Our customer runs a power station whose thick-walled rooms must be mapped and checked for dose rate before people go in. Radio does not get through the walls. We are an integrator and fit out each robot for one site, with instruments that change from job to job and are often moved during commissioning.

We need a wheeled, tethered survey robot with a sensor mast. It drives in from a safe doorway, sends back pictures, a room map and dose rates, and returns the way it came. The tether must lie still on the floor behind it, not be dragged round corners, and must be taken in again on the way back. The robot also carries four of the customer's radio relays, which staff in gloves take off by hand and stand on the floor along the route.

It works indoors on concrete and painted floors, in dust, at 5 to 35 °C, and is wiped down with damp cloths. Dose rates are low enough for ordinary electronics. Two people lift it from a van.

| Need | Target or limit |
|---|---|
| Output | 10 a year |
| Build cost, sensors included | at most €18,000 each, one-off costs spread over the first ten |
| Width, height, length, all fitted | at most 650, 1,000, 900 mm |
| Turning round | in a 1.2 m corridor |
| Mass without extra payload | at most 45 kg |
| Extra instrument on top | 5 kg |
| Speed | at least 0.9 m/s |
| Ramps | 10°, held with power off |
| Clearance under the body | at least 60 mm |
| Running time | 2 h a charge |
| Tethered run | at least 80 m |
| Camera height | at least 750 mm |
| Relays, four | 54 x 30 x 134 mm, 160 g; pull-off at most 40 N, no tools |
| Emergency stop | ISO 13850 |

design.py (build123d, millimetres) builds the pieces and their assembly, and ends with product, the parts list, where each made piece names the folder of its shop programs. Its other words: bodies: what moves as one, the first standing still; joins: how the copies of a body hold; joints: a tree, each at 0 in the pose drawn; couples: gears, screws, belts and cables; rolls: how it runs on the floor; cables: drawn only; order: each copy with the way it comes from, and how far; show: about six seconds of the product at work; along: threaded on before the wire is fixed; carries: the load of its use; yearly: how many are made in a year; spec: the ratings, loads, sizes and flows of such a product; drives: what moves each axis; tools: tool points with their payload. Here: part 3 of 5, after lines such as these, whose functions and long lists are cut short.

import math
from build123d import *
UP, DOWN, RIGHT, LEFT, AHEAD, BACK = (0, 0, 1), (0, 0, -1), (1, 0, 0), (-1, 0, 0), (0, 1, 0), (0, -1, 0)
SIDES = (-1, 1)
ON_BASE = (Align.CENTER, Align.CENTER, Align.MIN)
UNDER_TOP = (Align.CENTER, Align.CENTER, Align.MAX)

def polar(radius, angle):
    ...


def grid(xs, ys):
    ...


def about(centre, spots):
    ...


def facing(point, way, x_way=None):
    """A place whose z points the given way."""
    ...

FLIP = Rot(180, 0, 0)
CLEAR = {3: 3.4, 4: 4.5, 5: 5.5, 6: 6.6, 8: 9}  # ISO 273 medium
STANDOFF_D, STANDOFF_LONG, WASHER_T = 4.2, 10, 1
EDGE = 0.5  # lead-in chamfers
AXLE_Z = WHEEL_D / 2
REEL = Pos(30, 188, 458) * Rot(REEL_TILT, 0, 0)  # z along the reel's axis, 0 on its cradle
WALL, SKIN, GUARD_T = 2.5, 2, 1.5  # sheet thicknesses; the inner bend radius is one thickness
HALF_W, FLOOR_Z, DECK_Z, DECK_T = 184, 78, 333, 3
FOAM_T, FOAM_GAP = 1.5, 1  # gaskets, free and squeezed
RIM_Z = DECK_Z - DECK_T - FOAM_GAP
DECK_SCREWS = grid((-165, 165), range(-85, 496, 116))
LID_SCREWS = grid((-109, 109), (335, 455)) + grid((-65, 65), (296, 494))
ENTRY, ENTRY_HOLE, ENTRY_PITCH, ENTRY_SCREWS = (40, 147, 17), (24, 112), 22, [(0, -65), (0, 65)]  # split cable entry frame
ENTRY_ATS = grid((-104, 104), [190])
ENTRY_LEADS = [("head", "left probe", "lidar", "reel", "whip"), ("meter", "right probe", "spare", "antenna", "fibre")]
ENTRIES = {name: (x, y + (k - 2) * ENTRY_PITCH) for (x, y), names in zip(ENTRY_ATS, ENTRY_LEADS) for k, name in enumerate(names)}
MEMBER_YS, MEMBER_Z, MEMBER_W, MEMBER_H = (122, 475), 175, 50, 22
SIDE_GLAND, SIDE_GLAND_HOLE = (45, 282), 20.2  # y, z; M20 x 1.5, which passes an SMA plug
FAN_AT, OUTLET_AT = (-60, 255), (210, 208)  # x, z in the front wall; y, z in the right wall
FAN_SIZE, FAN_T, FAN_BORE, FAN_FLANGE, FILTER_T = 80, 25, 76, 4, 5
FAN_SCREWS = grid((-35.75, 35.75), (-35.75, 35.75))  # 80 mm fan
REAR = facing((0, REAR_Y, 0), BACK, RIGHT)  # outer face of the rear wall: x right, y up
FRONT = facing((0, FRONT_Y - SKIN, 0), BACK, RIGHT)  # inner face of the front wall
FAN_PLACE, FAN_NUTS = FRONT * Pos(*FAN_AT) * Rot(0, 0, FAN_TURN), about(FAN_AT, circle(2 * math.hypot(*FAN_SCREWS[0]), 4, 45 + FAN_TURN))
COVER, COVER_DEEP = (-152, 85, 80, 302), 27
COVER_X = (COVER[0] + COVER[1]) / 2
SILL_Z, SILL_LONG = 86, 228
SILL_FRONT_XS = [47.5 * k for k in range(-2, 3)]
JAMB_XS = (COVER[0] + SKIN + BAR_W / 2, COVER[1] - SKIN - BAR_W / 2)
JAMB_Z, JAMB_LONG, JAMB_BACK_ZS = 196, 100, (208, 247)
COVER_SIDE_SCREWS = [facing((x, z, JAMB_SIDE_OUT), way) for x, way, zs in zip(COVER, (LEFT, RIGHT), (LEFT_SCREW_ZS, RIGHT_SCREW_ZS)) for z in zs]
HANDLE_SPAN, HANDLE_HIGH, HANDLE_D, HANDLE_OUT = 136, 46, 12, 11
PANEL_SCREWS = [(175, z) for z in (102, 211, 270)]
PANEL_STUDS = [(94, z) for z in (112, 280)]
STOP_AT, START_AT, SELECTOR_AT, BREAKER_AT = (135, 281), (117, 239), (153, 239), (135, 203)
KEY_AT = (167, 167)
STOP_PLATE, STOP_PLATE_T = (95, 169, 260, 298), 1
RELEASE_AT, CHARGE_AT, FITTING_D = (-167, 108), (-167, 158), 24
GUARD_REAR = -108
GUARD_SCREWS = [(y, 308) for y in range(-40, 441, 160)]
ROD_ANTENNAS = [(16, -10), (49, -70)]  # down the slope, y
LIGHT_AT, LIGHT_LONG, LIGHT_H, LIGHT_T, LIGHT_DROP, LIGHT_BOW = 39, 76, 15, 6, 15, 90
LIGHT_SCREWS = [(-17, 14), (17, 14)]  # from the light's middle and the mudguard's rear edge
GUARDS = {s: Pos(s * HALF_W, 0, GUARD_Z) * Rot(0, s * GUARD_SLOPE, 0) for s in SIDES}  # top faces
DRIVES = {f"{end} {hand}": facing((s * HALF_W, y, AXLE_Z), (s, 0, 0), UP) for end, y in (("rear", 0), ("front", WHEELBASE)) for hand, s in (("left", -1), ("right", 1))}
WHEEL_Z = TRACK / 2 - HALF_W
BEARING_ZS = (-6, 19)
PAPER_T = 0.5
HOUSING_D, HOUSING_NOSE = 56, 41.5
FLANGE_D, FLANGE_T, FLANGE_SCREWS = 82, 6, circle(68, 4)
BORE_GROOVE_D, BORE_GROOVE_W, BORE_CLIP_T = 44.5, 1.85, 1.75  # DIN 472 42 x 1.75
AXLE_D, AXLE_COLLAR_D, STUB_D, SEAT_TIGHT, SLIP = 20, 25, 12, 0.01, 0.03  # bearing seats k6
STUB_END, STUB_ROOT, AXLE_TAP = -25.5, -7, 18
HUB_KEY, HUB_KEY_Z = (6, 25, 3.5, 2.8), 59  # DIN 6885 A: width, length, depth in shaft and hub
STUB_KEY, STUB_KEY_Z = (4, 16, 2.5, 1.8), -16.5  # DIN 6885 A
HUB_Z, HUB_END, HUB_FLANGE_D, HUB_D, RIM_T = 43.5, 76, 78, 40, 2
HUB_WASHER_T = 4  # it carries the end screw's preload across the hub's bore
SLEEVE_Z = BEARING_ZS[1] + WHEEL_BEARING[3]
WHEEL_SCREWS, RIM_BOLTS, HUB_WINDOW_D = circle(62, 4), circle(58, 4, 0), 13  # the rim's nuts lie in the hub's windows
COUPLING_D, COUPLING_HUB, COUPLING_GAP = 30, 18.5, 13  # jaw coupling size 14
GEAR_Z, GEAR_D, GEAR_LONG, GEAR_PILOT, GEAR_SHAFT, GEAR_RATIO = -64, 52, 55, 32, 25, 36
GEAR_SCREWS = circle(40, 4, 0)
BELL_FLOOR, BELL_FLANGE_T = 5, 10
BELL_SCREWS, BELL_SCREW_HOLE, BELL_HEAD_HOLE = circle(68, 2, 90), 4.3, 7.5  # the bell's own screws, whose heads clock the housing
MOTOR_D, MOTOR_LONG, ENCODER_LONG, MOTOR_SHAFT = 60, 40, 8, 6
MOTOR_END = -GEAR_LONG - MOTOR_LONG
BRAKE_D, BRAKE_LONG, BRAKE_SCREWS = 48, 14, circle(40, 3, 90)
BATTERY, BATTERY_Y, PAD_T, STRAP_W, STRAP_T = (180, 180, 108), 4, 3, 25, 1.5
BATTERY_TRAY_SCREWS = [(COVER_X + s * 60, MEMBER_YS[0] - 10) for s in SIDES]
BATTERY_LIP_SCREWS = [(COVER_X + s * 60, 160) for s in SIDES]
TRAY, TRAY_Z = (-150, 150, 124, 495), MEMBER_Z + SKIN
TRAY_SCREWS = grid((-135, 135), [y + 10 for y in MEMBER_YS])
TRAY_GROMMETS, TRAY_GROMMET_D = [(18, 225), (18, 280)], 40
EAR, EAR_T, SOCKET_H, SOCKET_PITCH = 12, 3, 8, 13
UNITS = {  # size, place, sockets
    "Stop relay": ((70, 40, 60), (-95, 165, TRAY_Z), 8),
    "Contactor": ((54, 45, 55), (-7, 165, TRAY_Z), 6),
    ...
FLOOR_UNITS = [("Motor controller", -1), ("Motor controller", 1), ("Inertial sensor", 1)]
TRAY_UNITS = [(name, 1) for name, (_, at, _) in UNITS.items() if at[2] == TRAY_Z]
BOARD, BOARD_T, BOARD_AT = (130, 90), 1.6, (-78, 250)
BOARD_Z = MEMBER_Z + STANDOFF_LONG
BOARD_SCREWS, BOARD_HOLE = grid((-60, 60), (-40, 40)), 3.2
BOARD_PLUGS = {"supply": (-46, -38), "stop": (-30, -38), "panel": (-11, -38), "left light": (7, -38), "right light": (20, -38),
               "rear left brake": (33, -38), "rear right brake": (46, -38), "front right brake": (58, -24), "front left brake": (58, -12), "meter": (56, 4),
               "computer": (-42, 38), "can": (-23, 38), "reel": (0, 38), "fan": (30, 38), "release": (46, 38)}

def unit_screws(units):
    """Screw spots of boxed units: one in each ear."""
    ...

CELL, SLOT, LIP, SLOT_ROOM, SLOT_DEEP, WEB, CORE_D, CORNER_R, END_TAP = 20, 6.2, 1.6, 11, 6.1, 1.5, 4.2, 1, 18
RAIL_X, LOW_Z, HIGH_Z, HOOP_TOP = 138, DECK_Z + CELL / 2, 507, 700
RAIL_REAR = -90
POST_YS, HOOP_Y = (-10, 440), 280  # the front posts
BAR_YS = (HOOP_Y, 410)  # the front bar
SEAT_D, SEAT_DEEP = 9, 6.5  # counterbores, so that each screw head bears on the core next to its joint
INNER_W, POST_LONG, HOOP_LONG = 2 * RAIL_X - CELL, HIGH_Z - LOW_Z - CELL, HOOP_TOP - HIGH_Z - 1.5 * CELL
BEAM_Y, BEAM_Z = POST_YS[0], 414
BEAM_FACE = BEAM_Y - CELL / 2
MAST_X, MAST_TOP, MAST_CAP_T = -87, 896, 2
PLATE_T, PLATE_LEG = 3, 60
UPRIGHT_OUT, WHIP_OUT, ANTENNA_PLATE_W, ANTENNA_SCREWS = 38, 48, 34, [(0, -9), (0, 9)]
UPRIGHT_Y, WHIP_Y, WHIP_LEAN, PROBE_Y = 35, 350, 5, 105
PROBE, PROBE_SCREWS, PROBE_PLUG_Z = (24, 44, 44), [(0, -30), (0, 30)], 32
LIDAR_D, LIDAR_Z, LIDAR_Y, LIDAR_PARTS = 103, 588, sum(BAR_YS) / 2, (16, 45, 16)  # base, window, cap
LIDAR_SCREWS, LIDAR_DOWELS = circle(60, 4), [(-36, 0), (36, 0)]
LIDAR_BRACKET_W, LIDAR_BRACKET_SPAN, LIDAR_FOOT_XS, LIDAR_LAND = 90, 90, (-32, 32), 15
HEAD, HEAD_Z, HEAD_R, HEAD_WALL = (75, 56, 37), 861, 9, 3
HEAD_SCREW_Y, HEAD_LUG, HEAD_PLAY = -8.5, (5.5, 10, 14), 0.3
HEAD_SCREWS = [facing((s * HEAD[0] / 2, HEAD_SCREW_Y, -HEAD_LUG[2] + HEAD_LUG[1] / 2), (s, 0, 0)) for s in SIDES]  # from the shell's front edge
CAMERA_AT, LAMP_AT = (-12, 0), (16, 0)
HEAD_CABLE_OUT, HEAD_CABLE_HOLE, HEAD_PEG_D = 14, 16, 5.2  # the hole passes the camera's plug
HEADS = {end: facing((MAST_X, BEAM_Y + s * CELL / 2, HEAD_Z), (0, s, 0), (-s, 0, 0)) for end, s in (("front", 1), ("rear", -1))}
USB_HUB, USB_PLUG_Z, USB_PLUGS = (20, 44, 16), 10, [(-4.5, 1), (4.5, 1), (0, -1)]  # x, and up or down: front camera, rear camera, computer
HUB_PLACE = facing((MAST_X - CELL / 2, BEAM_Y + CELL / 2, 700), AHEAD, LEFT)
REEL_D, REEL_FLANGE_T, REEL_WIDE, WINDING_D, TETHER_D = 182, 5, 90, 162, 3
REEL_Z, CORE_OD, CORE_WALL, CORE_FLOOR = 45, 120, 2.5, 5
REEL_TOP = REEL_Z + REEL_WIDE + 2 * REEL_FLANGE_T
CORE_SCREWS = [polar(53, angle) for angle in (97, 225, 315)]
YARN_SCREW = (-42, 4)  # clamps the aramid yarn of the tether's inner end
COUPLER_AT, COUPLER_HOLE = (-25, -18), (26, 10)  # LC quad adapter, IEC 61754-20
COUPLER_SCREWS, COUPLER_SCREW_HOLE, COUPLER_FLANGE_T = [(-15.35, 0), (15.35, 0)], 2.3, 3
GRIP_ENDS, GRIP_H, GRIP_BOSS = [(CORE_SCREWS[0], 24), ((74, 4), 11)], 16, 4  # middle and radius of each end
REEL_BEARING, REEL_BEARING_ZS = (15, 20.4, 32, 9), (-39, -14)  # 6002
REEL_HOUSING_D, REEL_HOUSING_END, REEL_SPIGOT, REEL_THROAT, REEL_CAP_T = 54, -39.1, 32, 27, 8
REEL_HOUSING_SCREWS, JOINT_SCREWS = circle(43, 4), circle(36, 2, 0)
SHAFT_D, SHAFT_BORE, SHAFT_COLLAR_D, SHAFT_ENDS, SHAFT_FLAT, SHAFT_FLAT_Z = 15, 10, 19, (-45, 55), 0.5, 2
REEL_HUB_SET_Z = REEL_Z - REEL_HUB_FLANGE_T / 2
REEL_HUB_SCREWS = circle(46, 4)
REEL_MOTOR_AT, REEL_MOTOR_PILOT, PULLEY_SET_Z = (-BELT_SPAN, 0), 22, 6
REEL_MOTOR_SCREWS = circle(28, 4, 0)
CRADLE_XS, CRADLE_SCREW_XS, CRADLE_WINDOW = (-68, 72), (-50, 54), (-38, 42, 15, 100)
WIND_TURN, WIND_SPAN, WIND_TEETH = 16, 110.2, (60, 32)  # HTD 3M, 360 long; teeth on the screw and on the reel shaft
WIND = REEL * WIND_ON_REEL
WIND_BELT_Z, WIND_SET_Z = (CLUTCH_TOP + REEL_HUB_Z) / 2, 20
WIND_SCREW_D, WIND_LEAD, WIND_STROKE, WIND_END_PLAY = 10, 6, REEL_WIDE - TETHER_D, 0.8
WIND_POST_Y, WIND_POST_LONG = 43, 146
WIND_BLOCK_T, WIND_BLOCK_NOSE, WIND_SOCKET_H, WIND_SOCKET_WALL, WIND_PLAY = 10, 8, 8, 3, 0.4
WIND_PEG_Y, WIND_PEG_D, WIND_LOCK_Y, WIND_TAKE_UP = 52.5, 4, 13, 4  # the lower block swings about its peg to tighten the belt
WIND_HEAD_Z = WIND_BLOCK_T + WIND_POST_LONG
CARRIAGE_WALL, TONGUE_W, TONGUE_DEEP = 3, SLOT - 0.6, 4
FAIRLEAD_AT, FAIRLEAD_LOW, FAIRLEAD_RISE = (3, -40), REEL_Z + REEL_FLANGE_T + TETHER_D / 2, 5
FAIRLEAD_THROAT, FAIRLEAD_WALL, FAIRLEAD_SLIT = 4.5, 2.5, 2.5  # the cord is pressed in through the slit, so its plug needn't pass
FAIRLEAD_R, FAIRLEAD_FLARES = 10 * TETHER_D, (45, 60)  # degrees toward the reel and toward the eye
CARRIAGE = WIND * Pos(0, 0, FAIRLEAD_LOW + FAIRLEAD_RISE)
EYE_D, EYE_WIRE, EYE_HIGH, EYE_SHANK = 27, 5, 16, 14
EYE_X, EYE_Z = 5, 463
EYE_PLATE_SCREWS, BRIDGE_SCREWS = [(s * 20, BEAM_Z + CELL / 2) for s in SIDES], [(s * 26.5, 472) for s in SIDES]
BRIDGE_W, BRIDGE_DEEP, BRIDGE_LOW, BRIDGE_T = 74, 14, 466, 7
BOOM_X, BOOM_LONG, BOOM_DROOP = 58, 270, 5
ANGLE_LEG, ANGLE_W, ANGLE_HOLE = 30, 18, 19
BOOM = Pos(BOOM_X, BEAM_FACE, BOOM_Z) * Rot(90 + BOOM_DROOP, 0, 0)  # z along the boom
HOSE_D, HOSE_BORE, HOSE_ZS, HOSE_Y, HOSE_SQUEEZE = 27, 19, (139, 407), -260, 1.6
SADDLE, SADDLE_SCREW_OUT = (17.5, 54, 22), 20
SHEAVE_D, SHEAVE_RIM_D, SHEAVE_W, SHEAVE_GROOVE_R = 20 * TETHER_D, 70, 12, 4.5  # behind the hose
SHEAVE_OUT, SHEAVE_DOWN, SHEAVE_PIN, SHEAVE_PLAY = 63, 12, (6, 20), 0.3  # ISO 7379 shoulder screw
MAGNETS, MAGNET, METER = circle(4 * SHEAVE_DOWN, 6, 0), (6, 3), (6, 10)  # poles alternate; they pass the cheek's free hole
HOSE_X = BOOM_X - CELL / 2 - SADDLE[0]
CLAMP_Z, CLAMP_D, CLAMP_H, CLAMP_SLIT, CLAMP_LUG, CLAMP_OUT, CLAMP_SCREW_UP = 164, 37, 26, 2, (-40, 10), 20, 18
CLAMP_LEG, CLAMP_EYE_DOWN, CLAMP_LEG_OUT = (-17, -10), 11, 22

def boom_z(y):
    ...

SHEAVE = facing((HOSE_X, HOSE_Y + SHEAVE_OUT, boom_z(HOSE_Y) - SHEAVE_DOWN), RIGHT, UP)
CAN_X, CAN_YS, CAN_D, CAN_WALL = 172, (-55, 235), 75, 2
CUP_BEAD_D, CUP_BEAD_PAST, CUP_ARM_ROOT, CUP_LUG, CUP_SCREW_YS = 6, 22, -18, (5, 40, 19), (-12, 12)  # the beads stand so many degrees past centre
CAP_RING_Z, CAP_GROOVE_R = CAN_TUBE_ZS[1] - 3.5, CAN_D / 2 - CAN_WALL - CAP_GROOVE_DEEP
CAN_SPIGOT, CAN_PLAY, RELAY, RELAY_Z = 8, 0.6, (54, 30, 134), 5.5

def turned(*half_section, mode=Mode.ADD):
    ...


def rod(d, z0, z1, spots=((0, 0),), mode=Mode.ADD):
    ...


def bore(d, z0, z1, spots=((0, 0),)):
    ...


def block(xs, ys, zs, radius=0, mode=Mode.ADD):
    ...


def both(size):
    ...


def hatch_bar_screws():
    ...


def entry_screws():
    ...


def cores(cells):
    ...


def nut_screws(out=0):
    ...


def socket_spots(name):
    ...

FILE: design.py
def make_whip():
    with BuildPart() as wire:
        turned((0, -4), (1.5, -4), (1.5, 155), (7, 155, 3), (7, 173, 3), (1.5, 173), (1.5, 213), (7.5, 213, 3), (7.5, 231, 3), (0, 231))
    with BuildPart() as whip:
        turned((0, 42), (8, 42), (4, 56), (0, 56))
        add(Pos(0, 0, 52) * Rot(0, WHIP_LEAN, 0) * wire.part)
    return whip.part


def make_lidar_base():
    with BuildPart() as base:
        turned((0, 0), (LIDAR_D / 2, 0, 1), (LIDAR_D / 2, LIDAR_PARTS[0], EDGE), (0, LIDAR_PARTS[0]))
        bore(4, 0, 8, LIDAR_SCREWS)
        rod(4, -2.5, 0, LIDAR_DOWELS)
    return base.part


def make_lidar_cap():
    low, top = sum(LIDAR_PARTS[:2]), sum(LIDAR_PARTS)
    with BuildPart() as cap:
        turned((0, low), (LIDAR_D / 2, low, EDGE), (LIDAR_D / 2, top, 2), (0, top))
        with Locations((0, 0, top)), PolarLocations(LIDAR_D / 2, 60):
            Box(12, 2.2, 9, align=UNDER_TOP, mode=Mode.SUBTRACT)
    return cap.part

def make_probe():
    wide, long, high = PROBE
    with BuildPart() as probe:
        block(both(wide), both(long), (0, high), 4)
        fillet(probe.edges().group_by(Axis.Z)[-1], 3)
        block(both(CELL - 4), both(long + 28), (0, PLATE_T), 3)
        bore(CLEAR[5], 0, PLATE_T, PROBE_SCREWS)
        with Locations(facing((0, long / 2, PROBE_PLUG_Z), AHEAD)):
            Cylinder(5, 1.5, align=ON_BASE)
    return probe.part


def make_camera():
    with BuildPart() as camera:
        block(both(29), both(29), (-20, 0), 2)
        block(both(10), both(12), (-30, -20))
        turned((0, 0), (8, 0), (8, 12, EDGE), (6, 12), (5, 10.5), (0, 11.5))
    return camera.part


def make_usb_hub():
    """z = 0 is its seat on the mast, and y runs up."""
    wide, long, high = USB_HUB
    with BuildPart() as hub:
        block(both(wide), both(long), (0, high), 2)
        chamfer(hub.edges().group_by(Axis.Z)[-1], EDGE)
        block(both(CELL - 4), both(long + 28), (0, PLATE_T), 3)
        bore(CLEAR[5], 0, PLATE_T, PROBE_SCREWS)
        with Locations(*[facing((x, s * long / 2, USB_PLUG_Z), (0, s, 0)) for x, s in USB_PLUGS]):
            Cylinder(3.5, 1.5, align=ON_BASE)
    return hub.part


def make_relay():
    with BuildPart() as relay:
        block(both(RELAY[0]), both(RELAY[1]), (0, RELAY[2]), 5)
    return relay.part


# ======== Places of the copies, in their order of assembly

PLACES, BODIES, JOINS, JOINTS, COUPLES, DRIVEN, WHEELS = {}, {"chassis": []}, [], [], [], [], []


def point(place, *local):
    return [round(v, 3) for v in (place * Pos(*local)).position]


def way_of(place, local=UP):
    return [round(v, 6) + 0.0 for v in (place * Pos(*local)).position - place.position]


def copies(piece, *places, body=None):
    """Notes where copies of a piece stand, and gives their names."""
    there = PLACES.setdefault(piece, [])
    names = [f"{piece}-{len(there) + k + 1}" for k in range(len(places))]
    there += places
    if body:
        BODIES.setdefault(body, []).extend(names)
    return names


def on(place, spots, z=0, flipped=False):
    return [place * Pos(x, y, z) * (FLIP if flipped else Pos()) for x, y in spots]


def join(how, host, names):
    JOINS.extend([name, host, how] for name in names)


def hinge(name, place, **more):
    JOINTS.append({"name": name, "type": "hinge", "on": "chassis", "moves": name, "at": point(place), "axis": way_of(place), **more})


class Steps(list):
    def put(self, names, way, travel=60, **more):
        self.append({"put": names, "from": list(way), "travel": travel, **more})
        return names

    def along(self, names, *moves):
        self.append({"put": names, "path": [list(move) for move in moves]})
        return names

    def fit(self, piece, places, travel=40, local=UP, body=None):
        """Each copy comes from its own z, or from another of its own ways."""
        names = copies(piece, *places, body=body)
        ways = [way_of(place, local) for place in places]
        for way in dict.fromkeys(map(tuple, ways)):
            self.put([name for name, own in zip(names, ways) if tuple(own) == way], way, travel)
        return names

    def one(self, piece, place, travel=60, local=UP, body=None):
        return self.fit(piece, [place], travel, local, body)[0]

    def group(self, name):
        self.append({"group": name, "steps": Steps()})
        return self[-1]["steps"]

    def slot_nuts(self, seats):
        """Hammer nuts drop into the slot under each seat and turn a quarter; a seat's x runs along its slot."""
        for seat in seats:
            self.put(copies("Hammer nut", seat * Pos(0, 0, -LIP)), way_of(seat), 15, turn={"at": point(seat), "axis": way_of(seat), "angle": 90})

    def slot_screws(self, seats, thick=PLATE_T, screw="Screw M5x8"):
        self.fit(screw, [seat * Pos(0, 0, thick) for seat in seats], thick + 12)

    def on_slots(self, piece, place, seats, local=UP, **screws):
        self.slot_nuts(seats)
        name = self.one(piece, place, 40, local)
        self.slot_screws(seats, **screws)
        return name


HERE = Pos()
ORDER = Steps()


def unit_place(name, side=1):
    x, y, z = UNITS[name][1]
    return Pos(side * x, y, z)


def fit_units(steps, units, travel):
    for name, side in units:
        steps.one(name, unit_place(name, side), travel)
    steps.fit("Screw M4x8", on(HERE, unit_screws(units), UNITS[units[0][0]][1][2] + EAR_T), travel)


def build_chassis(steps):
    fan, intake, outlet = FAN_PLACE, FRONT * Pos(*FAN_AT, -SKIN) * FLIP, facing((HALF_W, *OUTLET_AT), RIGHT, AHEAD)
    tub = steps.one("Tub", HERE)  # every clinch nut is pressed into its own sheet before the welding
    for s in SIDES:
        nuts = copies("Clinch nut M5", *on(HERE, [spot for spot in DECK_SCREWS if s * spot[0] > 0], RIM_Z - WALL, True))
        join("press", tub, steps.along(nuts, (0, 0, -10), (-s * 40, 0, 0), (0, 0, 40)))
    join("press", tub, steps.fit("Clinch nut M4", on(HERE, unit_screws(FLOOR_UNITS), FLOOR_Z, True)))
    join("press", tub, steps.along(copies("Clinch nut M4", *on(outlet, FAN_SCREWS, -WALL, True)), (-50, 0, 0), (0, 0, 180)))
    welded = []
    for end, y, way, spots in zip(("rear", "front"), MEMBER_YS, (BACK, AHEAD), (BATTERY_TRAY_SCREWS + TRAY_SCREWS[::2], TRAY_SCREWS[1::2])):
        aside = steps.group(f"{end} cross member")
        welded.append(aside.one("Cross member", Pos(0, y, MEMBER_Z)))
        join("press", welded[-1], aside.fit("Clinch nut M5", on(HERE, spots, MEMBER_Z - SKIN, True)))
        steps.put([f"@{end} cross member"], way, 280)
    for wall, place, way, nuts in (
        ("Front wall", FRONT, AHEAD, on(intake, FAN_SCREWS, -SKIN, True) + on(FRONT, FAN_NUTS, -SKIN, True)),
        ("Rear wall", REAR, BACK, on(REAR, PANEL_SCREWS, -WALL, True)),
    ):
        aside = steps.group(wall.lower())
        welded.append(aside.one(wall, place))
        join("press", welded[-1], aside.fit("Clinch nut M4", nuts))
        steps.put([f"@{wall.lower()}"], way)
    join("weld", tub, welded)  # TIG
    join("glue", welded[-1], [steps.one("Cover gasket", REAR), steps.one("Panel gasket", REAR)])
    steps.fit("Shim M4", on(REAR, hatch_bar_screws() + PANEL_SCREWS + PANEL_STUDS))
    steps.one("Cover sill", REAR * Pos(COVER_X, SILL_Z, FOAM_GAP))
    steps.fit("Cover jamb", on(REAR, grid(JAMB_XS, [JAMB_Z]), FOAM_GAP))
    steps.fit("Screw M4x16", on(REAR, hatch_bar_screws(), -WALL, True))
    fit_units(steps, FLOOR_UNITS, 280)
    for s in SIDES:
        gland = facing((s * HALF_W, *SIDE_GLAND), (s, 0, 0))
        steps.one("Gland M20", gland)
        steps.along(copies("Locknut M20", gland * Pos(0, 0, -WALL) * FLIP), (-s * 50, 0, 0), (0, 0, 70))

    steps.along(copies("Fan frame", fan) + copies("Fan rotor", fan, body="fan"), (0, -10, 0), (0, 0, 140))
    steps.fit("Screw M4x30", on(fan, FAN_SCREWS, FAN_T))
    hinge("fan", fan)  # turned by its own motor
    for place in (intake, outlet):
        steps.one("Filter", place)
        steps.fit("Screw M4x10", on(place, FAN_SCREWS, FILTER_T))
    return tub


def build_mudguard(steps, s):
    hand = "Left" if s < 0 else "Right"
    aside, top = steps.group(f"{hand.lower()} mudguard"), GUARDS[s]
    guard = aside.one(f"{hand} mudguard", top)
    join("press", guard, aside.fit("Clinch nut M5", [facing((s * (HALF_W + GUARD_T), y, z), (s, 0, 0)) for y, z in GUARD_SCREWS], 10))
    jacks = on(top, [(s * x, y) for x, y in ROD_ANTENNAS])
    aside.fit("SMA bulkhead", jacks, 20, DOWN)
    aside.fit("SMA nut", jacks)
    light = top * Pos(s * LIGHT_AT, GUARD_REAR)
    lamp = aside.group(f"{hand.lower()} tail light")
    holder = lamp.one("Light holder", light)
    join("press", holder, lamp.fit("Insert M4", on(light, LIGHT_SCREWS, -GUARD_T)))
    join("snap", holder, [lamp.one("Tail light", light * Pos(0, 0, -LIGHT_DROP), local=BACK)])
    aside.put([f"@{hand.lower()} tail light"], BACK)
    aside.fit("Screw M4x8", on(light, LIGHT_SCREWS))
    steps.put([f"@{hand.lower()} mudguard"], (s, 0, 0))
    steps.fit("Screw M5x8", [facing((s * (HALF_W - WALL), y, z), (-s, 0, 0)) for y, z in GUARD_SCREWS])
    return jacks


def bearing(steps, size, place, shaft, body, local):
    inner, outer = copies(f"Bearing {size} inner", place, body=body), copies(f"Bearing {size} outer", place)
    steps.put(inner + outer, way_of(place, local), 90)
    join("press", shaft, inner)  # the outer ring slides into its H7 seat


def keyed(steps, piece, key, shaft_d, place, body):
    return steps.one(piece, place * facing((shaft_d / 2 - key[2], 0, 0), RIGHT, UP), 20, body=body)


def coupling_hub(steps, place, body):
    steps.one("Coupling hub", place, 40, body=body)
    steps.one("Set screw M4x8", place * facing((-STUB_D / 2 - 8, 0, COUPLING_HUB / 2), LEFT), 20, body=body)


def build_drive(steps, name):
    at, wheel, rotor_body = lambda z: DRIVES[name] * Pos(0, 0, z), f"{name} wheel", f"{name} motor"
    face, out = at(GEAR_Z), Vector(way_of(DRIVES[name]))
    motor = steps.group(f"{name} gearmotor")
    stator, output = copies("Motor stator", face), copies("Gearbox output", face, body=wheel)
    rotor = copies("Braked rotor", face, body=rotor_body)
    motor.put(copies("Gearbox case", face) + output + stator + rotor + copies("Motor encoder", face), out)
    back = face * Pos(0, 0, MOTOR_END - ENCODER_LONG) * FLIP
    disc = copies("Brake disc", back * Rot(0, 0, 180), body=rotor_body)
    motor.put(disc + copies("Brake armature", back) + copies("Brake body", back), -out)
    motor.fit("Screw M3x20", on(back, BRAKE_SCREWS, BRAKE_LONG))
    keyed(motor, "Key 4x4x16", STUB_KEY, STUB_D, face * Pos(0, 0, GEAR_SHAFT - COUPLING_HUB / 2), wheel)
    coupling_z = STUB_ROOT - 2 * COUPLING_HUB - COUPLING_GAP
    coupling_hub(motor, at(coupling_z), wheel)
    motor.one("Coupling spider", at(coupling_z + COUPLING_HUB), body=wheel)
    motor.one("Motor bell", at(0))
    motor.fit("Cap screw M5x12", on(face, GEAR_SCREWS, BELL_FLOOR), 80)
    steps.along([f"@{name} gearmotor"], (0, 0, 90), -out * 35, (0, 0, 180))
    steps.fit("Cap screw M4x10", on(at(0), BELL_SCREWS))

    unit = steps.group(f"{name} axle unit")
    axle = unit.one("Axle", at(0), body=wheel)
    for z, local in zip(BEARING_ZS, (DOWN, UP)):
        bearing(unit, 6004, at(z), axle, wheel, local)
    keyed(unit, "Key 4x4x16", STUB_KEY, STUB_D, at(STUB_KEY_Z), wheel)
    housing = unit.one("Bearing housing", at(0), 100)
    unit.one("Bore circlip", at(BEARING_ZS[0] - BORE_GROOVE_W), local=DOWN)
    unit.one("Seal sleeve", at(SLEEVE_Z), body=wheel)
    join("press", housing, [unit.one("Shaft seal", at(HOUSING_NOSE - EDGE) * FLIP, local=DOWN)])
    coupling_hub(unit, at(STUB_ROOT) * FLIP, wheel)
    unit.one("Housing gasket", at(0), local=DOWN)
    steps.put([f"@{name} axle unit"], out, 140)
    steps.fit("Cap screw M6x20", on(at(PAPER_T + FLANGE_T), FLANGE_SCREWS), 110)

    keyed(steps, "Key 6x6x25", HUB_KEY, AXLE_D, at(HUB_KEY_Z), wheel)
    steps.one("Wheel hub", at(0), body=wheel)
    steps.one("Hub washer", at(HUB_END), body=wheel)
    steps.one("Cap screw M8x16", at(HUB_END + HUB_WASHER_T), body=wheel)
    middle = at(WHEEL_Z)
    aside, tyre = steps.group(wheel), copies("Tyre", middle, body=wheel)
    aside.put(tyre + copies("Inner tube", middle, body=wheel) + copies("Rim half", middle, body=wheel), out)
    aside.one("Rim half", middle * FLIP, body=wheel)
    aside.fit("Cap screw M5x12", on(middle, RIM_BOLTS, RIM_T), 60, body=wheel)
    aside.fit("Nut M5", on(middle, RIM_BOLTS, -RIM_T, True), 60, body=wheel)
    steps.put([f"@{wheel}"], out, 100)
    steps.fit("Cap screw M6x12", on(middle, WHEEL_SCREWS, RIM_T), 60, body=wheel)

    hinge(wheel, middle, axis=list(LEFT))
    hinge(rotor_body, face, axis=list(LEFT))
    COUPLES.append({"follows": rotor_body, "drive": wheel, "ratio": GEAR_RATIO, "between": rotor + output, "unit": True})
    DRIVEN.append({"joint": wheel, "by": stator + rotor, "rated": 8.5, "peak": 15, "speed": 500, "brake": True})  # 0.32 N m x 36 x 0.75
    WHEELS.append([wheel, *tyre])


def build_electronics(steps):
    aside = steps.group("electronics")
    tray = aside.one("Electronics tray", Pos(0, 0, MEMBER_Z))
    join("press", tray, aside.fit("Clinch nut M4", on(HERE, unit_screws(TRAY_UNITS), MEMBER_Z, True)))
    join("press", tray, aside.fit("Standoff", on(HERE, about(BOARD_AT, BOARD_SCREWS), MEMBER_Z), local=DOWN))
    aside.fit("Tray grommet", on(HERE, TRAY_GROMMETS, TRAY_Z))
    board = Pos(*BOARD_AT, BOARD_Z)
    aside.one("Control board", board)
    aside.fit("Screw M3x8", on(board, BOARD_SCREWS, BOARD_T))
    fit_units(aside, TRAY_UNITS, 90)
    steps.along(["@electronics"], (0, 0, 20), (0, -10, 0), (0, 0, 160))
    steps.fit("Screw M5x8", on(HERE, TRAY_SCREWS, TRAY_Z), 170)

    aside, floor = steps.group("battery tray"), Pos(COVER_X, 0, MEMBER_Z)
    tray = aside.one("Battery tray", floor)
    join("press", tray, aside.fit("Clinch nut M5", on(REAR, BATTERY_LIP_SCREWS, -WALL - SKIN, True), 20))
    join("glue", tray, [aside.one("Battery pad", floor * Pos(0, BATTERY_Y, SKIN))])
    steps.put(["@battery tray"], UP, 200)
    steps.fit("Screw M5x8", on(REAR, BATTERY_LIP_SCREWS) + on(HERE, BATTERY_TRAY_SCREWS, TRAY_Z), 170)
    battery = steps.one("Battery", floor * Pos(0, BATTERY_Y, SKIN + PAD_T), 250, BACK)
    strap = copies("Battery strap", floor * Pos(0, BATTERY_Y))
    steps.append({"put": strap, "in_place": "tied"})
    join("tie", battery, strap)
    join("tie", tray, strap)  # threaded through the tray's two slots


def build_rear(steps):
    release = REAR * Pos(*RELEASE_AT)
    steps.put(copies("Release bezel", release) + copies("Release button", release, body="release button"), BACK)
    hinge("release button", release * FLIP, type="slide", range=[0, 3])
    steps.one("Charge socket", REAR * Pos(*CHARGE_AT))
    for nut, spot in (("Locknut M16", RELEASE_AT), ("Panel nut M12", CHARGE_AT)):
        steps.along(copies(nut, REAR * Pos(*spot, -WALL) * FLIP * Rot(0, 0, 30)), (0, 25, 0), (26, 0, 0), (0, 0, 240))

    aside, back = steps.group("control panel"), REAR * Pos(0, 0, FOAM_GAP)
    panel = aside.one("Control panel", back)
    join("press", panel, aside.fit("Stud", on(back, PANEL_STUDS, SKIN, True), local=DOWN))
    aside.one("Stop plate", back * Pos(0, 0, SKIN))
    for unit, mover, spot, lift in (("Stop", "Stop head", STOP_AT, STOP_PLATE_T), ("Start", "Start button", START_AT, 0), ("Selector", "Selector knob", SELECTOR_AT, 0)):
        place = back * Pos(*spot, SKIN + lift)
        aside.put(copies(f"{unit} bezel", place) + copies(mover, place, body=mover.lower()), BACK)
        aside.one("Ring nut", back * Pos(*spot) * FLIP)
        aside.one(f"{unit} contacts", place, local=DOWN)
        hinge(mover.lower(), place * FLIP, **({"range": [-80, 0]} if unit == "Selector" else {"type": "slide", "range": [0, 5]}))
    aside.one("Breaker", back * Pos(*BREAKER_AT, SKIN))
    aside.one("Ring nut", back * Pos(*BREAKER_AT) * FLIP)
    key = back * Pos(*KEY_AT, SKIN)
    aside.put(copies("Key switch", key) + copies("Switch key", key, body="key"), BACK)
    hinge("key", key * FLIP, range=[-90, 0])
    aside.one("Panel nut M12", back * Pos(*KEY_AT) * FLIP)
    steps.put(["@control panel"], BACK, 90)
    steps.fit("Screw M4x8", on(back, PANEL_SCREWS, SKIN))
    steps.fit("Nut M4", on(REAR, PANEL_STUDS, -WALL, True), 20)

    aside = steps.group("rear cover")
    aside.one("Rear cover", back)
    grip = back * facing((COVER_X, COVER[3], HANDLE_OUT), AHEAD, RIGHT)
    aside.one("Handle", grip)
    aside.fit("Screw M5x10", on(grip, grid(both(HANDLE_SPAN), [0]), -SKIN, True))
    steps.put(["@rear cover"], BACK)
    steps.fit("Screw M4x8", on(back, [(COVER_X + x, SILL_Z) for x in SILL_FRONT_XS], COVER_DEEP))
    steps.fit("Screw M4x8", [back * seat for seat in COVER_SIDE_SCREWS], 110)


def corner_plate(steps, place, holes):
    """Holes are counted along the plate's x leg, or along its y leg if negative; 0 is the corner."""
    steps.on_slots("Corner plate", place, [place * (Pos(k * CELL, 0) if k >= 0 else Pos(0, -k * CELL) * Rot(0, 0, 90)) for k in holes])


def build_reel_drive(steps):
    at = lambda z: REEL * Pos(0, 0, z)
    shaft = steps.one("Reel shaft", REEL, body="reel")
    for z, local in zip(REEL_BEARING_ZS, (DOWN, UP)):
        bearing(steps, 6002, at(z), shaft, "reel", local)
    steps.one("Reel housing", REEL, 110)
    cap = at(REEL_HOUSING_END - REEL_CAP_T)
    steps.one("Reel cap", cap, local=DOWN)
    steps.one("Reel cradle", REEL, 110)
    steps.fit("Cap screw M4x45", on(REEL, REEL_HOUSING_SCREWS), 160)
    rotor = copies("Rotary joint rotor", cap, body="reel")  # carried round by its pin alone
    steps.put(rotor + copies("Rotary joint stator", cap), way_of(REEL, DOWN))
    steps.fit("Screw M3x8", on(cap, JOINT_SCREWS, -3, True), 60)

    axis = REEL * Pos(*REEL_MOTOR_AT) * Rot(0, 0, 180)
    motor, spindle = copies("Reel motor", axis * Pos(0, 0, -PLATE_T)), copies("Reel motor shaft", axis * Pos(0, 0, -PLATE_T), body="reel motor")
    steps.put(motor + spindle, way_of(REEL, DOWN), 110)
    steps.fit("Washer M3", on(axis, REEL_MOTOR_SCREWS), 110)
    steps.fit("Screw M3x8", on(axis, REEL_MOTOR_SCREWS, 0.5), 110)
    pulley = steps.one("Motor pulley", axis, body="reel motor")
    steps.one("Set screw M4x5", axis * facing((8, 0, PULLEY_SET_Z), RIGHT), 15, body="reel motor")
    driven = copies("Clutch pulley", REEL, body="reel")
    steps.put(driven + copies("Clutch hub", REEL, body="reel"), way_of(REEL), 110)
    flat = SHAFT_D / 2 - SHAFT_FLAT
    steps.one("Set screw M4x8", REEL * facing((flat + 8, 0, PULLEY_SET_Z), RIGHT), body="reel")
    belt = copies("Belt", REEL)
    steps.append({"put": belt, "in_place": "wound"})
    hinge("reel", REEL)
    hinge("reel motor", axis)
    COUPLES.append({"follows": "reel motor", "drive": "reel", "between": [pulley, *driven], "belt": belt[0]})
    DRIVEN.append({"joint": "reel", "by": motor + spindle, "rated": 0.7, "peak": 1, "speed": 1440})  # the clutch slips at the peak
    build_level_wind(steps)


def build_level_wind(steps):
    """Its belt runs off the reel shaft itself, so the fairlead keeps step when the clutch slips or the reel is wound by hand."""
    turns, slides = {"body": "wind screw"}, {"body": "wind carriage"}

    def end_block(name, place):
        aside = steps.group(name)
        end = aside.one("Wind block", place)
        join("press", end, [aside.one("Wind bush", place)])
        return aside, end

    foot, head = WIND * Pos(0, 0, WIND_BLOCK_T), WIND * Pos(0, 0, WIND_HEAD_Z) * Rot(0, 180, 0)
    post, lock = [(0, WIND_POST_Y)], [(0, WIND_LOCK_Y)]
    aside, end = end_block("wind foot", foot)
    join("press", end, aside.fit("Insert M4", on(WIND, lock, 0, True)))
    steps.put(["@wind foot"], way_of(REEL), 110)
    steps.fit("Grip washer", on(WIND, lock, -PLATE_T, True), 120)
    steps.fit("Screw M4x10", on(WIND, lock, -PLATE_T - WASHER_T, True), 120)
    steps.fit("Wind post", on(foot, post), 110)
    steps.fit("Screw M5x25", on(WIND, post, -PLATE_T, True), 140)

    take_off = steps.one("Take-off pulley", REEL, 160, body="reel")
    steps.one("Set screw M4x5", REEL * facing((SHAFT_D / 2 - SHAFT_FLAT + 5, 0, WIND_BELT_Z), RIGHT), body="reel")
    belt = copies("Wind belt", REEL * Rot(0, 0, WIND_TURN))
    steps.append({"put": belt, "in_place": "wound"})

    aside, screw, nut = steps.group("traverse"), copies("Wind screw", WIND, **turns), copies("Wind nut", CARRIAGE, **slides)
    aside.put(screw + nut, way_of(REEL))
    aside.one("Wind carriage", CARRIAGE, 120, **slides)
    aside.fit("Screw M3x8", [CARRIAGE * seat for seat in nut_screws(CARRIAGE_WALL)], **slides)
    pulley = aside.one("Wind pulley", WIND, local=DOWN, **turns)
    aside.one("Set screw M4x8", WIND * facing((WIND_SCREW_D / 2 - SHAFT_FLAT + 8, 0, WIND_SET_Z), RIGHT), **turns)
    steps.put(["@traverse"], way_of(REEL), 170)
    end_block("wind head", head)
    steps.put(["@wind head"], way_of(REEL))
    steps.fit("Screw M5x25", on(head, post, -WIND_BLOCK_T, True))

    hinge("wind screw", WIND)
    hinge("wind carriage", CARRIAGE, type="slide", range=[-FAIRLEAD_RISE, WIND_STROKE - FAIRLEAD_RISE])
    COUPLES.append({"follows": "wind screw", "drive": "reel", "between": [pulley, take_off], "belt": belt[0]})
    # At each end of the stroke the pawl crosses into the other groove and the ratio changes its sign; one layer is listed
    COUPLES.append({"follows": "wind carriage", "drive": "wind screw", "ratio": WIND_LEAD / 360, "between": nut + screw, "unit": True})


def build_frame(steps):
    along_y = lambda x, z: facing((x, RAIL_REAR, z), AHEAD, RIGHT)
    along_x = lambda long, y, z: facing((-long / 2, y, z), RIGHT, UP)
    rail_xs, side, low, high = both(2 * RAIL_X), RAIL_X + CELL / 2, LOW_Z + CELL / 2, HIGH_Z + CELL / 2
    steps.one("Beam", along_x(INNER_W, BEAM_Y, BEAM_Z))
    mast = steps.one("Mast", Pos(MAST_X, BEAM_Y, BEAM_Z + CELL))
    steps.fit("Cap screw M5x25", on(Pos(MAST_X, BEAM_Y), cores(2), BEAM_Z + SEAT_DEEP, True), 70)
    join("glue", mast, [steps.one("Mast cap", Pos(MAST_X, BEAM_Y, MAST_TOP))])
    corner_plate(steps, facing((MAST_X + CELL / 2, BEAM_FACE, BEAM_Z + CELL / 2), BACK, UP), (1, 2, -2))
    corner = facing((MAST_X + CELL / 2, BEAM_FACE, BEAM_Z + CELL / 2), BACK, RIGHT)
    steps.put(copies("Hammer nut", corner * Pos(0, 0, -LIP)), RIGHT, INNER_W)
    steps.slot_screws([corner])
    steps.fit("Rear post", [Pos(s * RAIL_X, BEAM_Y, low) * Rot(0, 0, 90 - 90 * s) for s in SIDES], local=RIGHT)
    steps.fit("Cap screw M5x25", [facing((s * (side - SEAT_DEEP), BEAM_Y, BEAM_Z + z), (s, 0, 0)) for s in SIDES for z in both(CELL)], 50)
    steps.put(copies("Left upper rail", along_y(-RAIL_X, HIGH_Z)) + copies("Right upper rail", along_y(RAIL_X, HIGH_Z)), UP, 420)
    steps.fit("Front post", on(HERE, grid(rail_xs, POST_YS[1:]), low), 160, DOWN)
    steps.fit("Cap screw M5x25", on(HERE, grid(rail_xs, POST_YS), high - SEAT_DEEP), 50)
    steps.put(copies("Cross bar", *[along_x(INNER_W, y, HIGH_Z) for y in BAR_YS]), UP)
    seats = [facing((s * side, HOOP_Y + 2 * CELL, HIGH_Z), (s, 0, 0), AHEAD) for s in SIDES]
    steps.slot_nuts(seats)
    for s, hand, leg in zip(SIDES, ("left", "right"), (UP, AHEAD)):  # the cross bar's screw locates each post by its plate
        aside = steps.group(f"{hand} hoop post")
        aside.one("Hoop post", Pos(s * RAIL_X, HOOP_Y, high + HOOP_LONG) * FLIP)
        corner_plate(aside, facing((s * side, HOOP_Y, HIGH_Z), (s, 0, 0), leg), (-s, -2 * s))
        steps.put([f"@{hand} hoop post"], (s, 0, 0))
    for screw, y, out in zip(("Screw M5x35", "Cap screw M5x25"), BAR_YS, (PLATE_T, -SEAT_DEEP)):
        steps.fit(screw, [facing((s * (side + out), y, HIGH_Z), (s, 0, 0)) for s in SIDES], 50)
    steps.slot_screws(seats)

    seats = [facing((x, y, z), DOWN, RIGHT) for x in CRADLE_SCREW_XS for y, z in ((BEAM_Y, BEAM_Z - CELL), (HOOP_Y, HIGH_Z - CELL / 2))]
    steps.slot_nuts(seats)
    build_reel_drive(steps.group("reel drive"))
    steps.put(["@reel drive"], DOWN, 260)
    steps.slot_screws(seats)

    steps.put(copies("Lower rail", *[along_y(x, LOW_Z) for x in rail_xs]), DOWN)
    aside = steps.group("deck")
    deck = aside.one("Deck", Pos(0, 0, DECK_Z))
    for nut, spots in (("Clinch nut M4", LID_SCREWS), ("Clinch nut M5", entry_screws())):
        join("press", deck, aside.fit(nut, on(HERE, spots, DECK_Z - DECK_T, True)))
    join("glue", deck, [aside.one("Deck gasket", Pos(0, 0, DECK_Z - DECK_T - FOAM_T), local=DOWN), aside.one("Lid gasket", Pos(0, 0, DECK_Z))])
    aside.fit("Shim M5", on(HERE, DECK_SCREWS, DECK_Z - DECK_T, True))
    steps.put(["@deck"], DOWN)
    steps.fit("Sealing washer", on(HERE, grid(rail_xs, POST_YS), DECK_Z - DECK_T, True))
    steps.fit("Screw M5x35", on(HERE, grid(rail_xs, POST_YS), DECK_Z - DECK_T - WASHER_T, True), 50)


def build_sensors(steps):
    top, seat = HIGH_Z + CELL / 2, Pos(0, LIDAR_Y, LIDAR_Z)
    feet = on(HERE, grid(LIDAR_FOOT_XS, BAR_YS), top)
    steps.slot_nuts(feet)
    aside = steps.group("lidar")
    aside.one("Lidar bracket", seat)
    plug = copies("Lidar plug", seat * facing((-LIDAR_D / 2, 0, LIDAR_PARTS[0] / 2), LEFT))
    aside.put(copies("Lidar base", seat) + copies("Lidar window", seat) + copies("Lidar cap", seat) + plug, UP)
    aside.fit("Screw M4x8", on(seat, LIDAR_SCREWS, -PLATE_T, True), 90)
    steps.put(["@lidar"], UP, 180)
    steps.slot_screws(feet)
    steps.put(copies("Hoop bar", facing((-RAIL_X - CELL / 2, HOOP_Y, HOOP_TOP - CELL / 2), RIGHT, UP)), UP)
    steps.fit("Cap screw M5x25", on(HERE, grid(both(2 * RAIL_X), [HOOP_Y]), HOOP_TOP - SEAT_DEEP), 50)
    corner_plate(steps, facing((RAIL_X, HOOP_Y - CELL / 2, HOOP_TOP - CELL / 2), BACK, LEFT), (0, 1, 2, -2))
    left = facing((-RAIL_X, HOOP_Y - CELL / 2, HOOP_TOP - CELL / 2), BACK, RIGHT)
    steps.on_slots("Corner plate", left * Rot(0, 0, -90), [*on(left, grid((0, CELL, 2 * CELL), [0])), left * Pos(0, -2 * CELL) * Rot(0, 0, 90)])

    for x in both(2 * RAIL_X):
        place = Pos(x, PROBE_Y, top)
        steps.on_slots("Dose probe", place, [p * Rot(0, 0, 90) for p in on(place, PROBE_SCREWS)])
    for kind, out, place in (("Upright", UPRIGHT_OUT, Pos(RAIL_X, UPRIGHT_Y, top)), ("Whip", WHIP_OUT, Pos(-RAIL_X, WHIP_Y, LOW_Z + CELL / 2) * Rot(0, 0, 180))):
        seats, jack = [p * Rot(0, 0, 90) for p in on(place, ANTENNA_SCREWS)], place * Pos(out, 0, PLATE_T)
        steps.slot_nuts(seats)
        aside = steps.group(f"{kind.lower()} mount")
        aside.one(f"{kind} plate", place)
        aside.one("N bulkhead", jack, local=DOWN)
        aside.one("N nut", jack)
        steps.put([f"@{kind.lower()} mount"], UP)
        steps.slot_screws(seats)
        steps.put(copies(f"{kind} plug", jack) + copies(f"{kind} antenna", jack), UP)

    for end, head in HEADS.items():
        steps.on_slots("Head shell", head, [p * Rot(0, 0, 90) for p in on(head, cores(2))])
        steps.one("Head grommet", head * facing((CAMERA_AT[0], -HEAD[1] / 2, HEAD_CABLE_OUT), BACK))
        aside, front = steps.group(f"{end} head lid"), head * Pos(0, 0, HEAD[2])
        lid, seats = aside.one("Head lid", front), [front * seat for seat in HEAD_SCREWS]
        join("press", lid, aside.fit("Insert M3", [seat * Pos(0, 0, -HEAD_WALL - HEAD_PLAY / 2) for seat in seats]))
        aside.one("Camera", front * Pos(*CAMERA_AT), local=DOWN)
        aside.one("Mast lamp", front * Pos(*LAMP_AT, HEAD_WALL))
        aside.fit("Locknut M16", [front * Pos(*CAMERA_AT, HEAD_WALL), front * Pos(*LAMP_AT) * FLIP])
        steps.put([f"@{end} head lid"], way_of(head))
        steps.fit("Screw M3x8", seats)
    steps.on_slots("USB hub", HUB_PLACE, [p * Rot(0, 0, 90) for p in on(HUB_PLACE, PROBE_SCREWS)])


def build_reel(steps):
    """The spool is built and wound on the bench; it slides on the shaft, and comes off for a spare after one set screw."""
    at, reel = lambda z: REEL * Pos(0, 0, z), {"body": "reel"}
    spool, floor, lid, top = steps.group("spool"), at(REEL_Z + REEL_FLANGE_T), at(REEL_TOP - REEL_FLANGE_T), at(REEL_TOP)
    spool.one("Reel hub", REEL, **reel)
    spool.one("Lower flange", at(REEL_Z), **reel)
    core = spool.one("Reel core", floor, **reel)
    spool.fit("Screw M4x16", on(floor, REEL_HUB_SCREWS, CORE_FLOOR), 120, **reel)
    join("press", core, spool.fit("Insert M4", on(lid, CORE_SCREWS), **reel))
    aside, coupler = spool.group("reel face"), top * Pos(*COUPLER_AT)
    aside.one("Upper flange", lid, **reel)
    aside.one("Fibre coupler", coupler, **reel)
    aside.fit("Cap screw M2x10", on(coupler, COUPLER_SCREWS, COUPLER_FLANGE_T), **reel)
    aside.fit("Nut M2", [nut * Rot(0, 0, 30) for nut in on(coupler, COUPLER_SCREWS, -REEL_FLANGE_T, True)], **reel)
    aside.fit("Screw M4x12", on(top, [YARN_SCREW]), **reel)
    aside.fit("Grip washer", on(lid, [YARN_SCREW], 0, True), **reel)
    aside.fit("Nut M4", on(lid, [YARN_SCREW], -WASHER_T, True), **reel)
    spool.put(["@reel face"], way_of(REEL), 240)
    spool.fit("Screw M4x10", on(top, CORE_SCREWS[1:]), **reel)
    spool.one("Reel grip", top, **reel)
    spool.fit("Grip washer", on(top, CORE_SCREWS[:1], GRIP_H + GRIP_BOSS), **reel)
    spool.fit("Cap screw M4x35", on(top, CORE_SCREWS[:1], GRIP_H + GRIP_BOSS + WASHER_T), 50, **reel)
    coil = copies("Fibre winding", floor, **reel)
    spool.append({"put": coil, "in_place": "wound"})
    join("linked", core, coil)
    steps.put(["@spool"], way_of(REEL), 330)
    steps.one("Set screw M5x20", REEL * facing((SHAFT_D / 2 - SHAFT_FLAT + 20, 0, REEL_HUB_SET_Z), RIGHT), **reel)

def build_guide(steps):
    plate = facing((EYE_X, BEAM_FACE, 0), BACK, RIGHT)
    steps.on_slots("Eyelet plate", plate, on(plate, EYE_PLATE_SCREWS))
    aside, eye = steps.group("upper eyelet"), Pos(EYE_X, BEAM_FACE + BRIDGE_DEEP / 2, EYE_Z + EYE_HIGH)
    bridge = aside.one("Eyelet bridge", plate)
    join("press", bridge, aside.fit("Insert M4", on(plate, BRIDGE_SCREWS)))
    aside.one("Eye bolt", eye * FLIP)
    aside.one("Nut M5", eye * Pos(0, 0, BRIDGE_T))
    steps.put(["@upper eyelet"], UP)
    steps.fit("Screw M4x8", on(plate, BRIDGE_SCREWS, PLATE_T))

    aside, seats = steps.group("boom"), []
    aside.one("Boom", BOOM)
    for s in SIDES:
        heel = Pos(BOOM_X + s * CELL / 2, BEAM_FACE, BEAM_Z - CELL / 2)
        place = heel * facing((0, 0, 0), (0, 0, -s), (s, 0, 0))
        aside.on_slots("Boom angle", place, [heel * facing((0, -ANGLE_HOLE, 0), (s, 0, 0), way_of(BOOM))], RIGHT)
        seats.append(heel * facing((s * ANGLE_HOLE, 0, 0), BACK, RIGHT))
    clamp_seats = [facing((BOOM_X - CELL / 2, HOSE_Y + y, boom_z(HOSE_Y + y)), LEFT, way_of(BOOM)) for y in both(2 * SADDLE_SCREW_OUT)]
    aside.slot_nuts(clamp_seats)
    saddle = Pos(HOSE_X, HOSE_Y, boom_z(HOSE_Y))
    halves = [aside.one("Hose saddle", saddle, local=LEFT)]
    hose = aside.one("Guide hose", Pos(HOSE_X, HOSE_Y), local=LEFT)
    halves.append(aside.one("Hose saddle", saddle * Rot(0, 180, 0), local=RIGHT))
    aside.slot_screws(clamp_seats, 2 * SADDLE[0], "Screw M5x40")
    join("glue", halves[0], aside.along(copies("Meter sensor", METER_PLACE), (-METER[1] - 1, 0, 0), (0, 0, 40)))
    wheel = aside.group("sheave")
    sheave = wheel.one("Sheave", SHEAVE, body="sheave")
    join("glue", sheave, wheel.fit("Magnet", on(SHEAVE, MAGNETS, SHEAVE_W / 2 - MAGNET[1] - SHEAVE_PLAY), body="sheave"))
    aside.put(["@sheave"], DOWN, 80)
    pin = SHEAVE * Pos(0, 0, SHEAVE_PIN[1] / 2)
    aside.one("Shoulder screw", pin * FLIP)
    aside.one("Nut M5", pin * Rot(0, 0, 30))
    hinge("sheave", SHEAVE)  # turned by the fibre
    low, collar = aside.group("lower eyelet"), Pos(HOSE_X, HOSE_Y, CLAMP_Z)
    clamp = low.one("Eyelet clamp", collar)
    lug = lambda x, way: collar * facing((x, -CLAMP_OUT, CLAMP_SCREW_UP), way, UP)
    join("press", clamp, [low.one("Insert M5", lug(CLAMP_LUG[1], RIGHT))])
    low.one("Eye bolt", LOWER_EYE)
    low.one("Nut M5", collar * facing((CLAMP_LEG[1], CLAMP_LEG_OUT, -CLAMP_EYE_DOWN), RIGHT))
    aside.put(["@lower eyelet"], DOWN, 80)
    aside.one("Wing screw", lug(CLAMP_LUG[0], LEFT), 70)
    join("clamp", hose, [*halves, clamp])
    steps.slot_nuts(seats)
    steps.put(["@boom"], BACK, 160)
    tie_bolt = facing((BOOM_X, BEAM_Y, boom_z(BEAM_Y)), way_of(BOOM, DOWN)) * Pos(0, 0, CELL / 2 - SEAT_DEEP)
    steps.along(copies("Cap screw M5x25", tie_bolt), way_of(tie_bolt, (0, 0, 35)), (0, 0, 320))
    steps.slot_screws(seats)


def close_deck(steps):
    """The payload's plugs drop through the deck's cut-outs and are plugged in through the open lid."""
    for at, leads in zip(ENTRY_ATS, ENTRY_LEADS):
        inserts = [copies("Entry blank" if name == "spare" else "Entry insert", Pos(*ENTRIES[name], DECK_Z))[0] for name in leads]
        steps.put(copies("Entry frame", Pos(*at, DECK_Z)) + inserts, UP)
    steps.fit("Screw M5x25", on(HERE, entry_screws(), DECK_Z + ENTRY[2]))
    steps.fit("Shim M4", on(HERE, LID_SCREWS, DECK_Z))
    steps.along(copies("Service lid", Pos(0, 0, DECK_Z + FOAM_GAP)), (0, 0, 5), (0, 240, 0))
    steps.fit("Screw M4x10", on(HERE, LID_SCREWS, DECK_Z + FOAM_GAP + SKIN))


def build_canister(steps, s, y):
    place, name = Pos(s * CAN_X, y, LOW_Z + CELL / 2) * Rot(0, 0, 90 - 90 * s), f"canister {len(PLACES.get('Canister cup', [])) + 1}"
    seats = [place * facing((RAIL_X + CELL / 2 - CAN_X, along, -CELL / 2), RIGHT, AHEAD) for along in CUP_SCREW_YS]
    cup = steps.on_slots("Canister cup", place, seats, RIGHT, thick=CUP_LUG[0], screw="Screw M5x10")
    aside = steps.group(name)
    base = aside.one("Canister base", place)
    tube = aside.one("Canister tube", place)
    aside.one("Radio relay", place * Pos(0, 0, RELAY_Z), 150)
    join("glue", tube, [base])
    lid = aside.group(f"{name} cap")
    cap, ring = lid.one("Canister cap", Pos(place.position)), lid.one("Cap ring", place * Pos(0, 0, CAP_RING_Z), local=DOWN)
    aside.put([f"@{name} cap"], UP)
    join("press", ring, [cap, tube])  # the cap holds by the O-ring's friction and pulls off by hand
    steps.put([f"@{name}"], (s, 0, 0), 160)
    join("snap", cup, [base])  # round beads, which let go at a pull of about 25 N


LOWER_EYE = facing((HOSE_X + CLAMP_LEG[0], HOSE_Y + CLAMP_LEG_OUT, CLAMP_Z - CLAMP_EYE_DOWN), LEFT, (0, *polar(1, 140)))
METER_PLACE = SHEAVE * Pos(2 * SHEAVE_DOWN, 0, SHEAVE_W / 2 + 1)

build_chassis(ORDER)
for drive_name in DRIVES:
    build_drive(ORDER, drive_name)
JACKS = [jack for s in SIDES for jack in build_mudguard(ORDER, s)]
build_electronics(ORDER)
build_rear(ORDER)
build_frame(ORDER.group("frame"))
ORDER.put(["@frame"], UP)
ORDER.fit("Screw M5x12", on(HERE, DECK_SCREWS, DECK_Z))
build_sensors(ORDER)
build_guide(ORDER)
close_deck(ORDER)
build_reel(ORDER)
for can_side, can_y in grid(SIDES, CAN_YS):
    build_canister(ORDER, can_side, can_y)
for rod_kind, rod_jack, rod_turn in zip(("Short rod antenna", "Long rod antenna") * 2, JACKS, (85, 0, 40, 45)):
    ORDER.one(rod_kind, rod_jack * Rot(0, 0, rod_turn), 30)


# ======== Cables

CABLES = []
POWER_D, PHASE_D, SIGNAL_D, PAIR_D, COAX_D, LIDAR_CABLE_D, PIGTAIL_D = 5, 6, 4.5, 3.5, 3, 6, 2
BEND = 3.6  # bend radius, in diameters
LOW_RUN = 139  # under the cross members
RED, BLUE, YELLOW = "#b02020 plastic", "#2850a0 plastic", "#d8c020 plastic"


def cable(d, start, via, end, finish="black rubber", body="chassis", radius=None):
    """Straight runs with rounded corners; start and end are each listed from their terminal outward. A fourth number is that corner's own radius."""
    spots = (*start, *via, *end[::-1])
    path, radii = [Vector(p[:3]) for p in spots], [p[3] if len(p) > 3 else radius or BEND * d for p in spots]
    ways = [(b - a).normalized() for a, b in zip(path, path[1:])]
    through = [(path[0], ways[0])]
    for corner, r, a, b in zip(path[1:], radii[1:], ways, ways[1:]):
        half = math.radians(a.get_angle(b)) / 2
        if half > 0.01:
            leg, rise = r * math.tan(half), r / math.cos(half) - r
            through += [(corner - a * leg, a), (corner + (b - a).normalized() * rise, (a + b).normalized()), (corner + b * leg, b)]
    through.append((path[-1], ways[-1]))
    CABLES.append({"d": d, "finish": finish, "through": [[body, [round(v, 2) for v in p], [round(v, 4) for v in w]] for p, w in through]})


def lead(place, at, way, out=20):
    """A terminal, and the first corner of its cable."""
    return [point(place, *at), point(place, *(Vector(at) + Vector(way) * out))]


def riser(x, y, *zs):
    return [(x, y, z) for z in zs]


def socket(name, k, run, side=1):
    x, y, z = point(unit_place(name, side), *socket_spots(name)[k], UNITS[name][0][2] + SOCKET_H)
    return riser(x, y, z, run)


def board_plug(name, run):
    return riser(*about(BOARD_AT, [BOARD_PLUGS[name]])[0], BOARD_Z + BOARD_T, run)


def through_tray(k, x, y, run, low=LOW_RUN):
    return riser(TRAY_GROMMETS[k][0] + x, TRAY_GROMMETS[k][1] + y, run, low)


def behind_panel(spot, deep, out=20):
    return lead(REAR, (*spot, FOAM_GAP + SKIN - deep), DOWN, out)


def through_fairlead(eye):
    """Where the tether leaves the winding, level with the fairlead, and the corners of its two bends in it."""
    throat, r = CARRIAGE * Pos(*FAIRLEAD_AT), FAIRLEAD_R + FAIRLEAD_THROAT / 2
    axis, lay = Vector(WIND_SPAN, 0) - FAIRLEAD_AT, (WINDING_D + TETHER_D) / 2
    flare = Vector(r, 0) - axis
    off_reel = axis + (flare.normalized() * lay).rotate(Axis.Z, -math.degrees(math.acos((lay - r) / flare.length)))
    bends = []
    for target in (off_reel, (throat.inverse() * Pos(eye)).position):
        aside = math.hypot(target.X, target.Z) - r
        turn = math.atan2(aside, abs(target.Y)) + math.asin(r / math.hypot(aside, target.Y))
        bends.append((*point(throat, 0, math.copysign(r * math.tan(turn / 2) + 0.5, target.Y), 0), r))
    return [point(throat, *off_reel), *bends]


def wire_power():
    pack = lambda x, y, run: riser(COVER_X + x, BATTERY_Y + y, TRAY_Z + PAD_T + BATTERY[2] - 12, run)
    breaker_in, breaker_out = [behind_panel((BREAKER_AT[0] + x, BREAKER_AT[1]), 44) for x in both(12)]
    cable(POWER_D, pack(78, -47, 298), [(85, -40, 298), (85, -38, BREAKER_AT[1])], breaker_in, RED)
    cable(POWER_D, breaker_out, [(141, 0, 203), (141, 60, 245), (141, 290, 245)], socket("Fuse block", 4, 245), RED)
    cable(POWER_D, pack(53, -47, 306), [], socket("Fuse block", 3, 306))
    cable(POWER_D, lead(REAR, (*CHARGE_AT, -18), DOWN), [(-167, -67, 212), (-167, 300, 212), (-140, 364, 266), (0, 366, 266), (40, 374, 266)], socket("Fuse block", 8, 266))
    cable(PAIR_D, pack(78, -77, 320), [(145, -18, 320), (167, -18, 215), (167, -48, 195)], behind_panel(KEY_AT, 28, 32))
    cable(POWER_D, socket("Fuse block", 2, 284), [], socket("Contactor", 2, 284), RED)
    for k, s in enumerate(SIDES):
        cable(POWER_D, socket("Contactor", 4 + k, 264), through_tray(0, 4 * s, -9, 264), socket("Motor controller", 4 * k, LOW_RUN + 14, s), RED)
        cable(POWER_D, socket("Fuse block", k, 248), through_tray(0, 4 * s, 9, 248, LOW_RUN + 10), socket("Motor controller", 7 + s, LOW_RUN + 10, s))
        cable(PAIR_D, socket("Stop relay", 6 + k, 272 + 5 * k), through_tray(0, 10 * s, 0, 272 + 5 * k, LOW_RUN + 20), socket("Motor controller", 2, LOW_RUN + 20, s), YELLOW)
    cable(PAIR_D, board_plug("can", 222), [(-80, 272, 222)] + through_tray(1, -10, 2, 222, LOW_RUN + 20), socket("Motor controller", 5, LOW_RUN + 20, -1))
    cable(PAIR_D, socket("Motor controller", 7, LOW_RUN - 6, -1), [(0, 214, LOW_RUN - 6)], socket("Motor controller", 7, LOW_RUN - 6))
    cable(PAIR_D, socket("Computer", 5, 256), through_tray(1, 10, -5, 256, LOW_RUN - 15), socket("Inertial sensor", 0, LOW_RUN - 15))
    for name, place in DRIVES.items():
        s, rear = round(way_of(place)[0]), "rear" in name
        inward = -s if rear else s  # along the drive's own y
        row, face = range(5) if rear else range(5, 10), place * Pos(0, 0, GEAR_Z)
        for d, k, x, z in ((SIGNAL_D, 0, GEAR_D / 2 + 4.5, MOTOR_END - ENCODER_LONG / 2), (PHASE_D, 1, MOTOR_D / 2 + 5.5, MOTOR_END + MOTOR_LONG / 2)):
            cable(d, lead(face, (x, 10 * inward, z), (0, inward, 0)), [point(face, LOW_RUN + 2 - AXLE_Z, 65 * inward, z)], socket("Motor controller", row[::s][k], LOW_RUN + 2, s))
        coil, run = lead(face, (0, inward * BRAKE_D / 2, MOTOR_END - ENCODER_LONG - 10), (0, inward, 0), 40), 206 + 2 * s + 8 * rear
        cable(PAIR_D, board_plug(f"{name} brake", run), through_tray(1, 3 * s, -8 if rear else 8, run, 114) + [(14 * s, 185, 114)] * rear, coil)
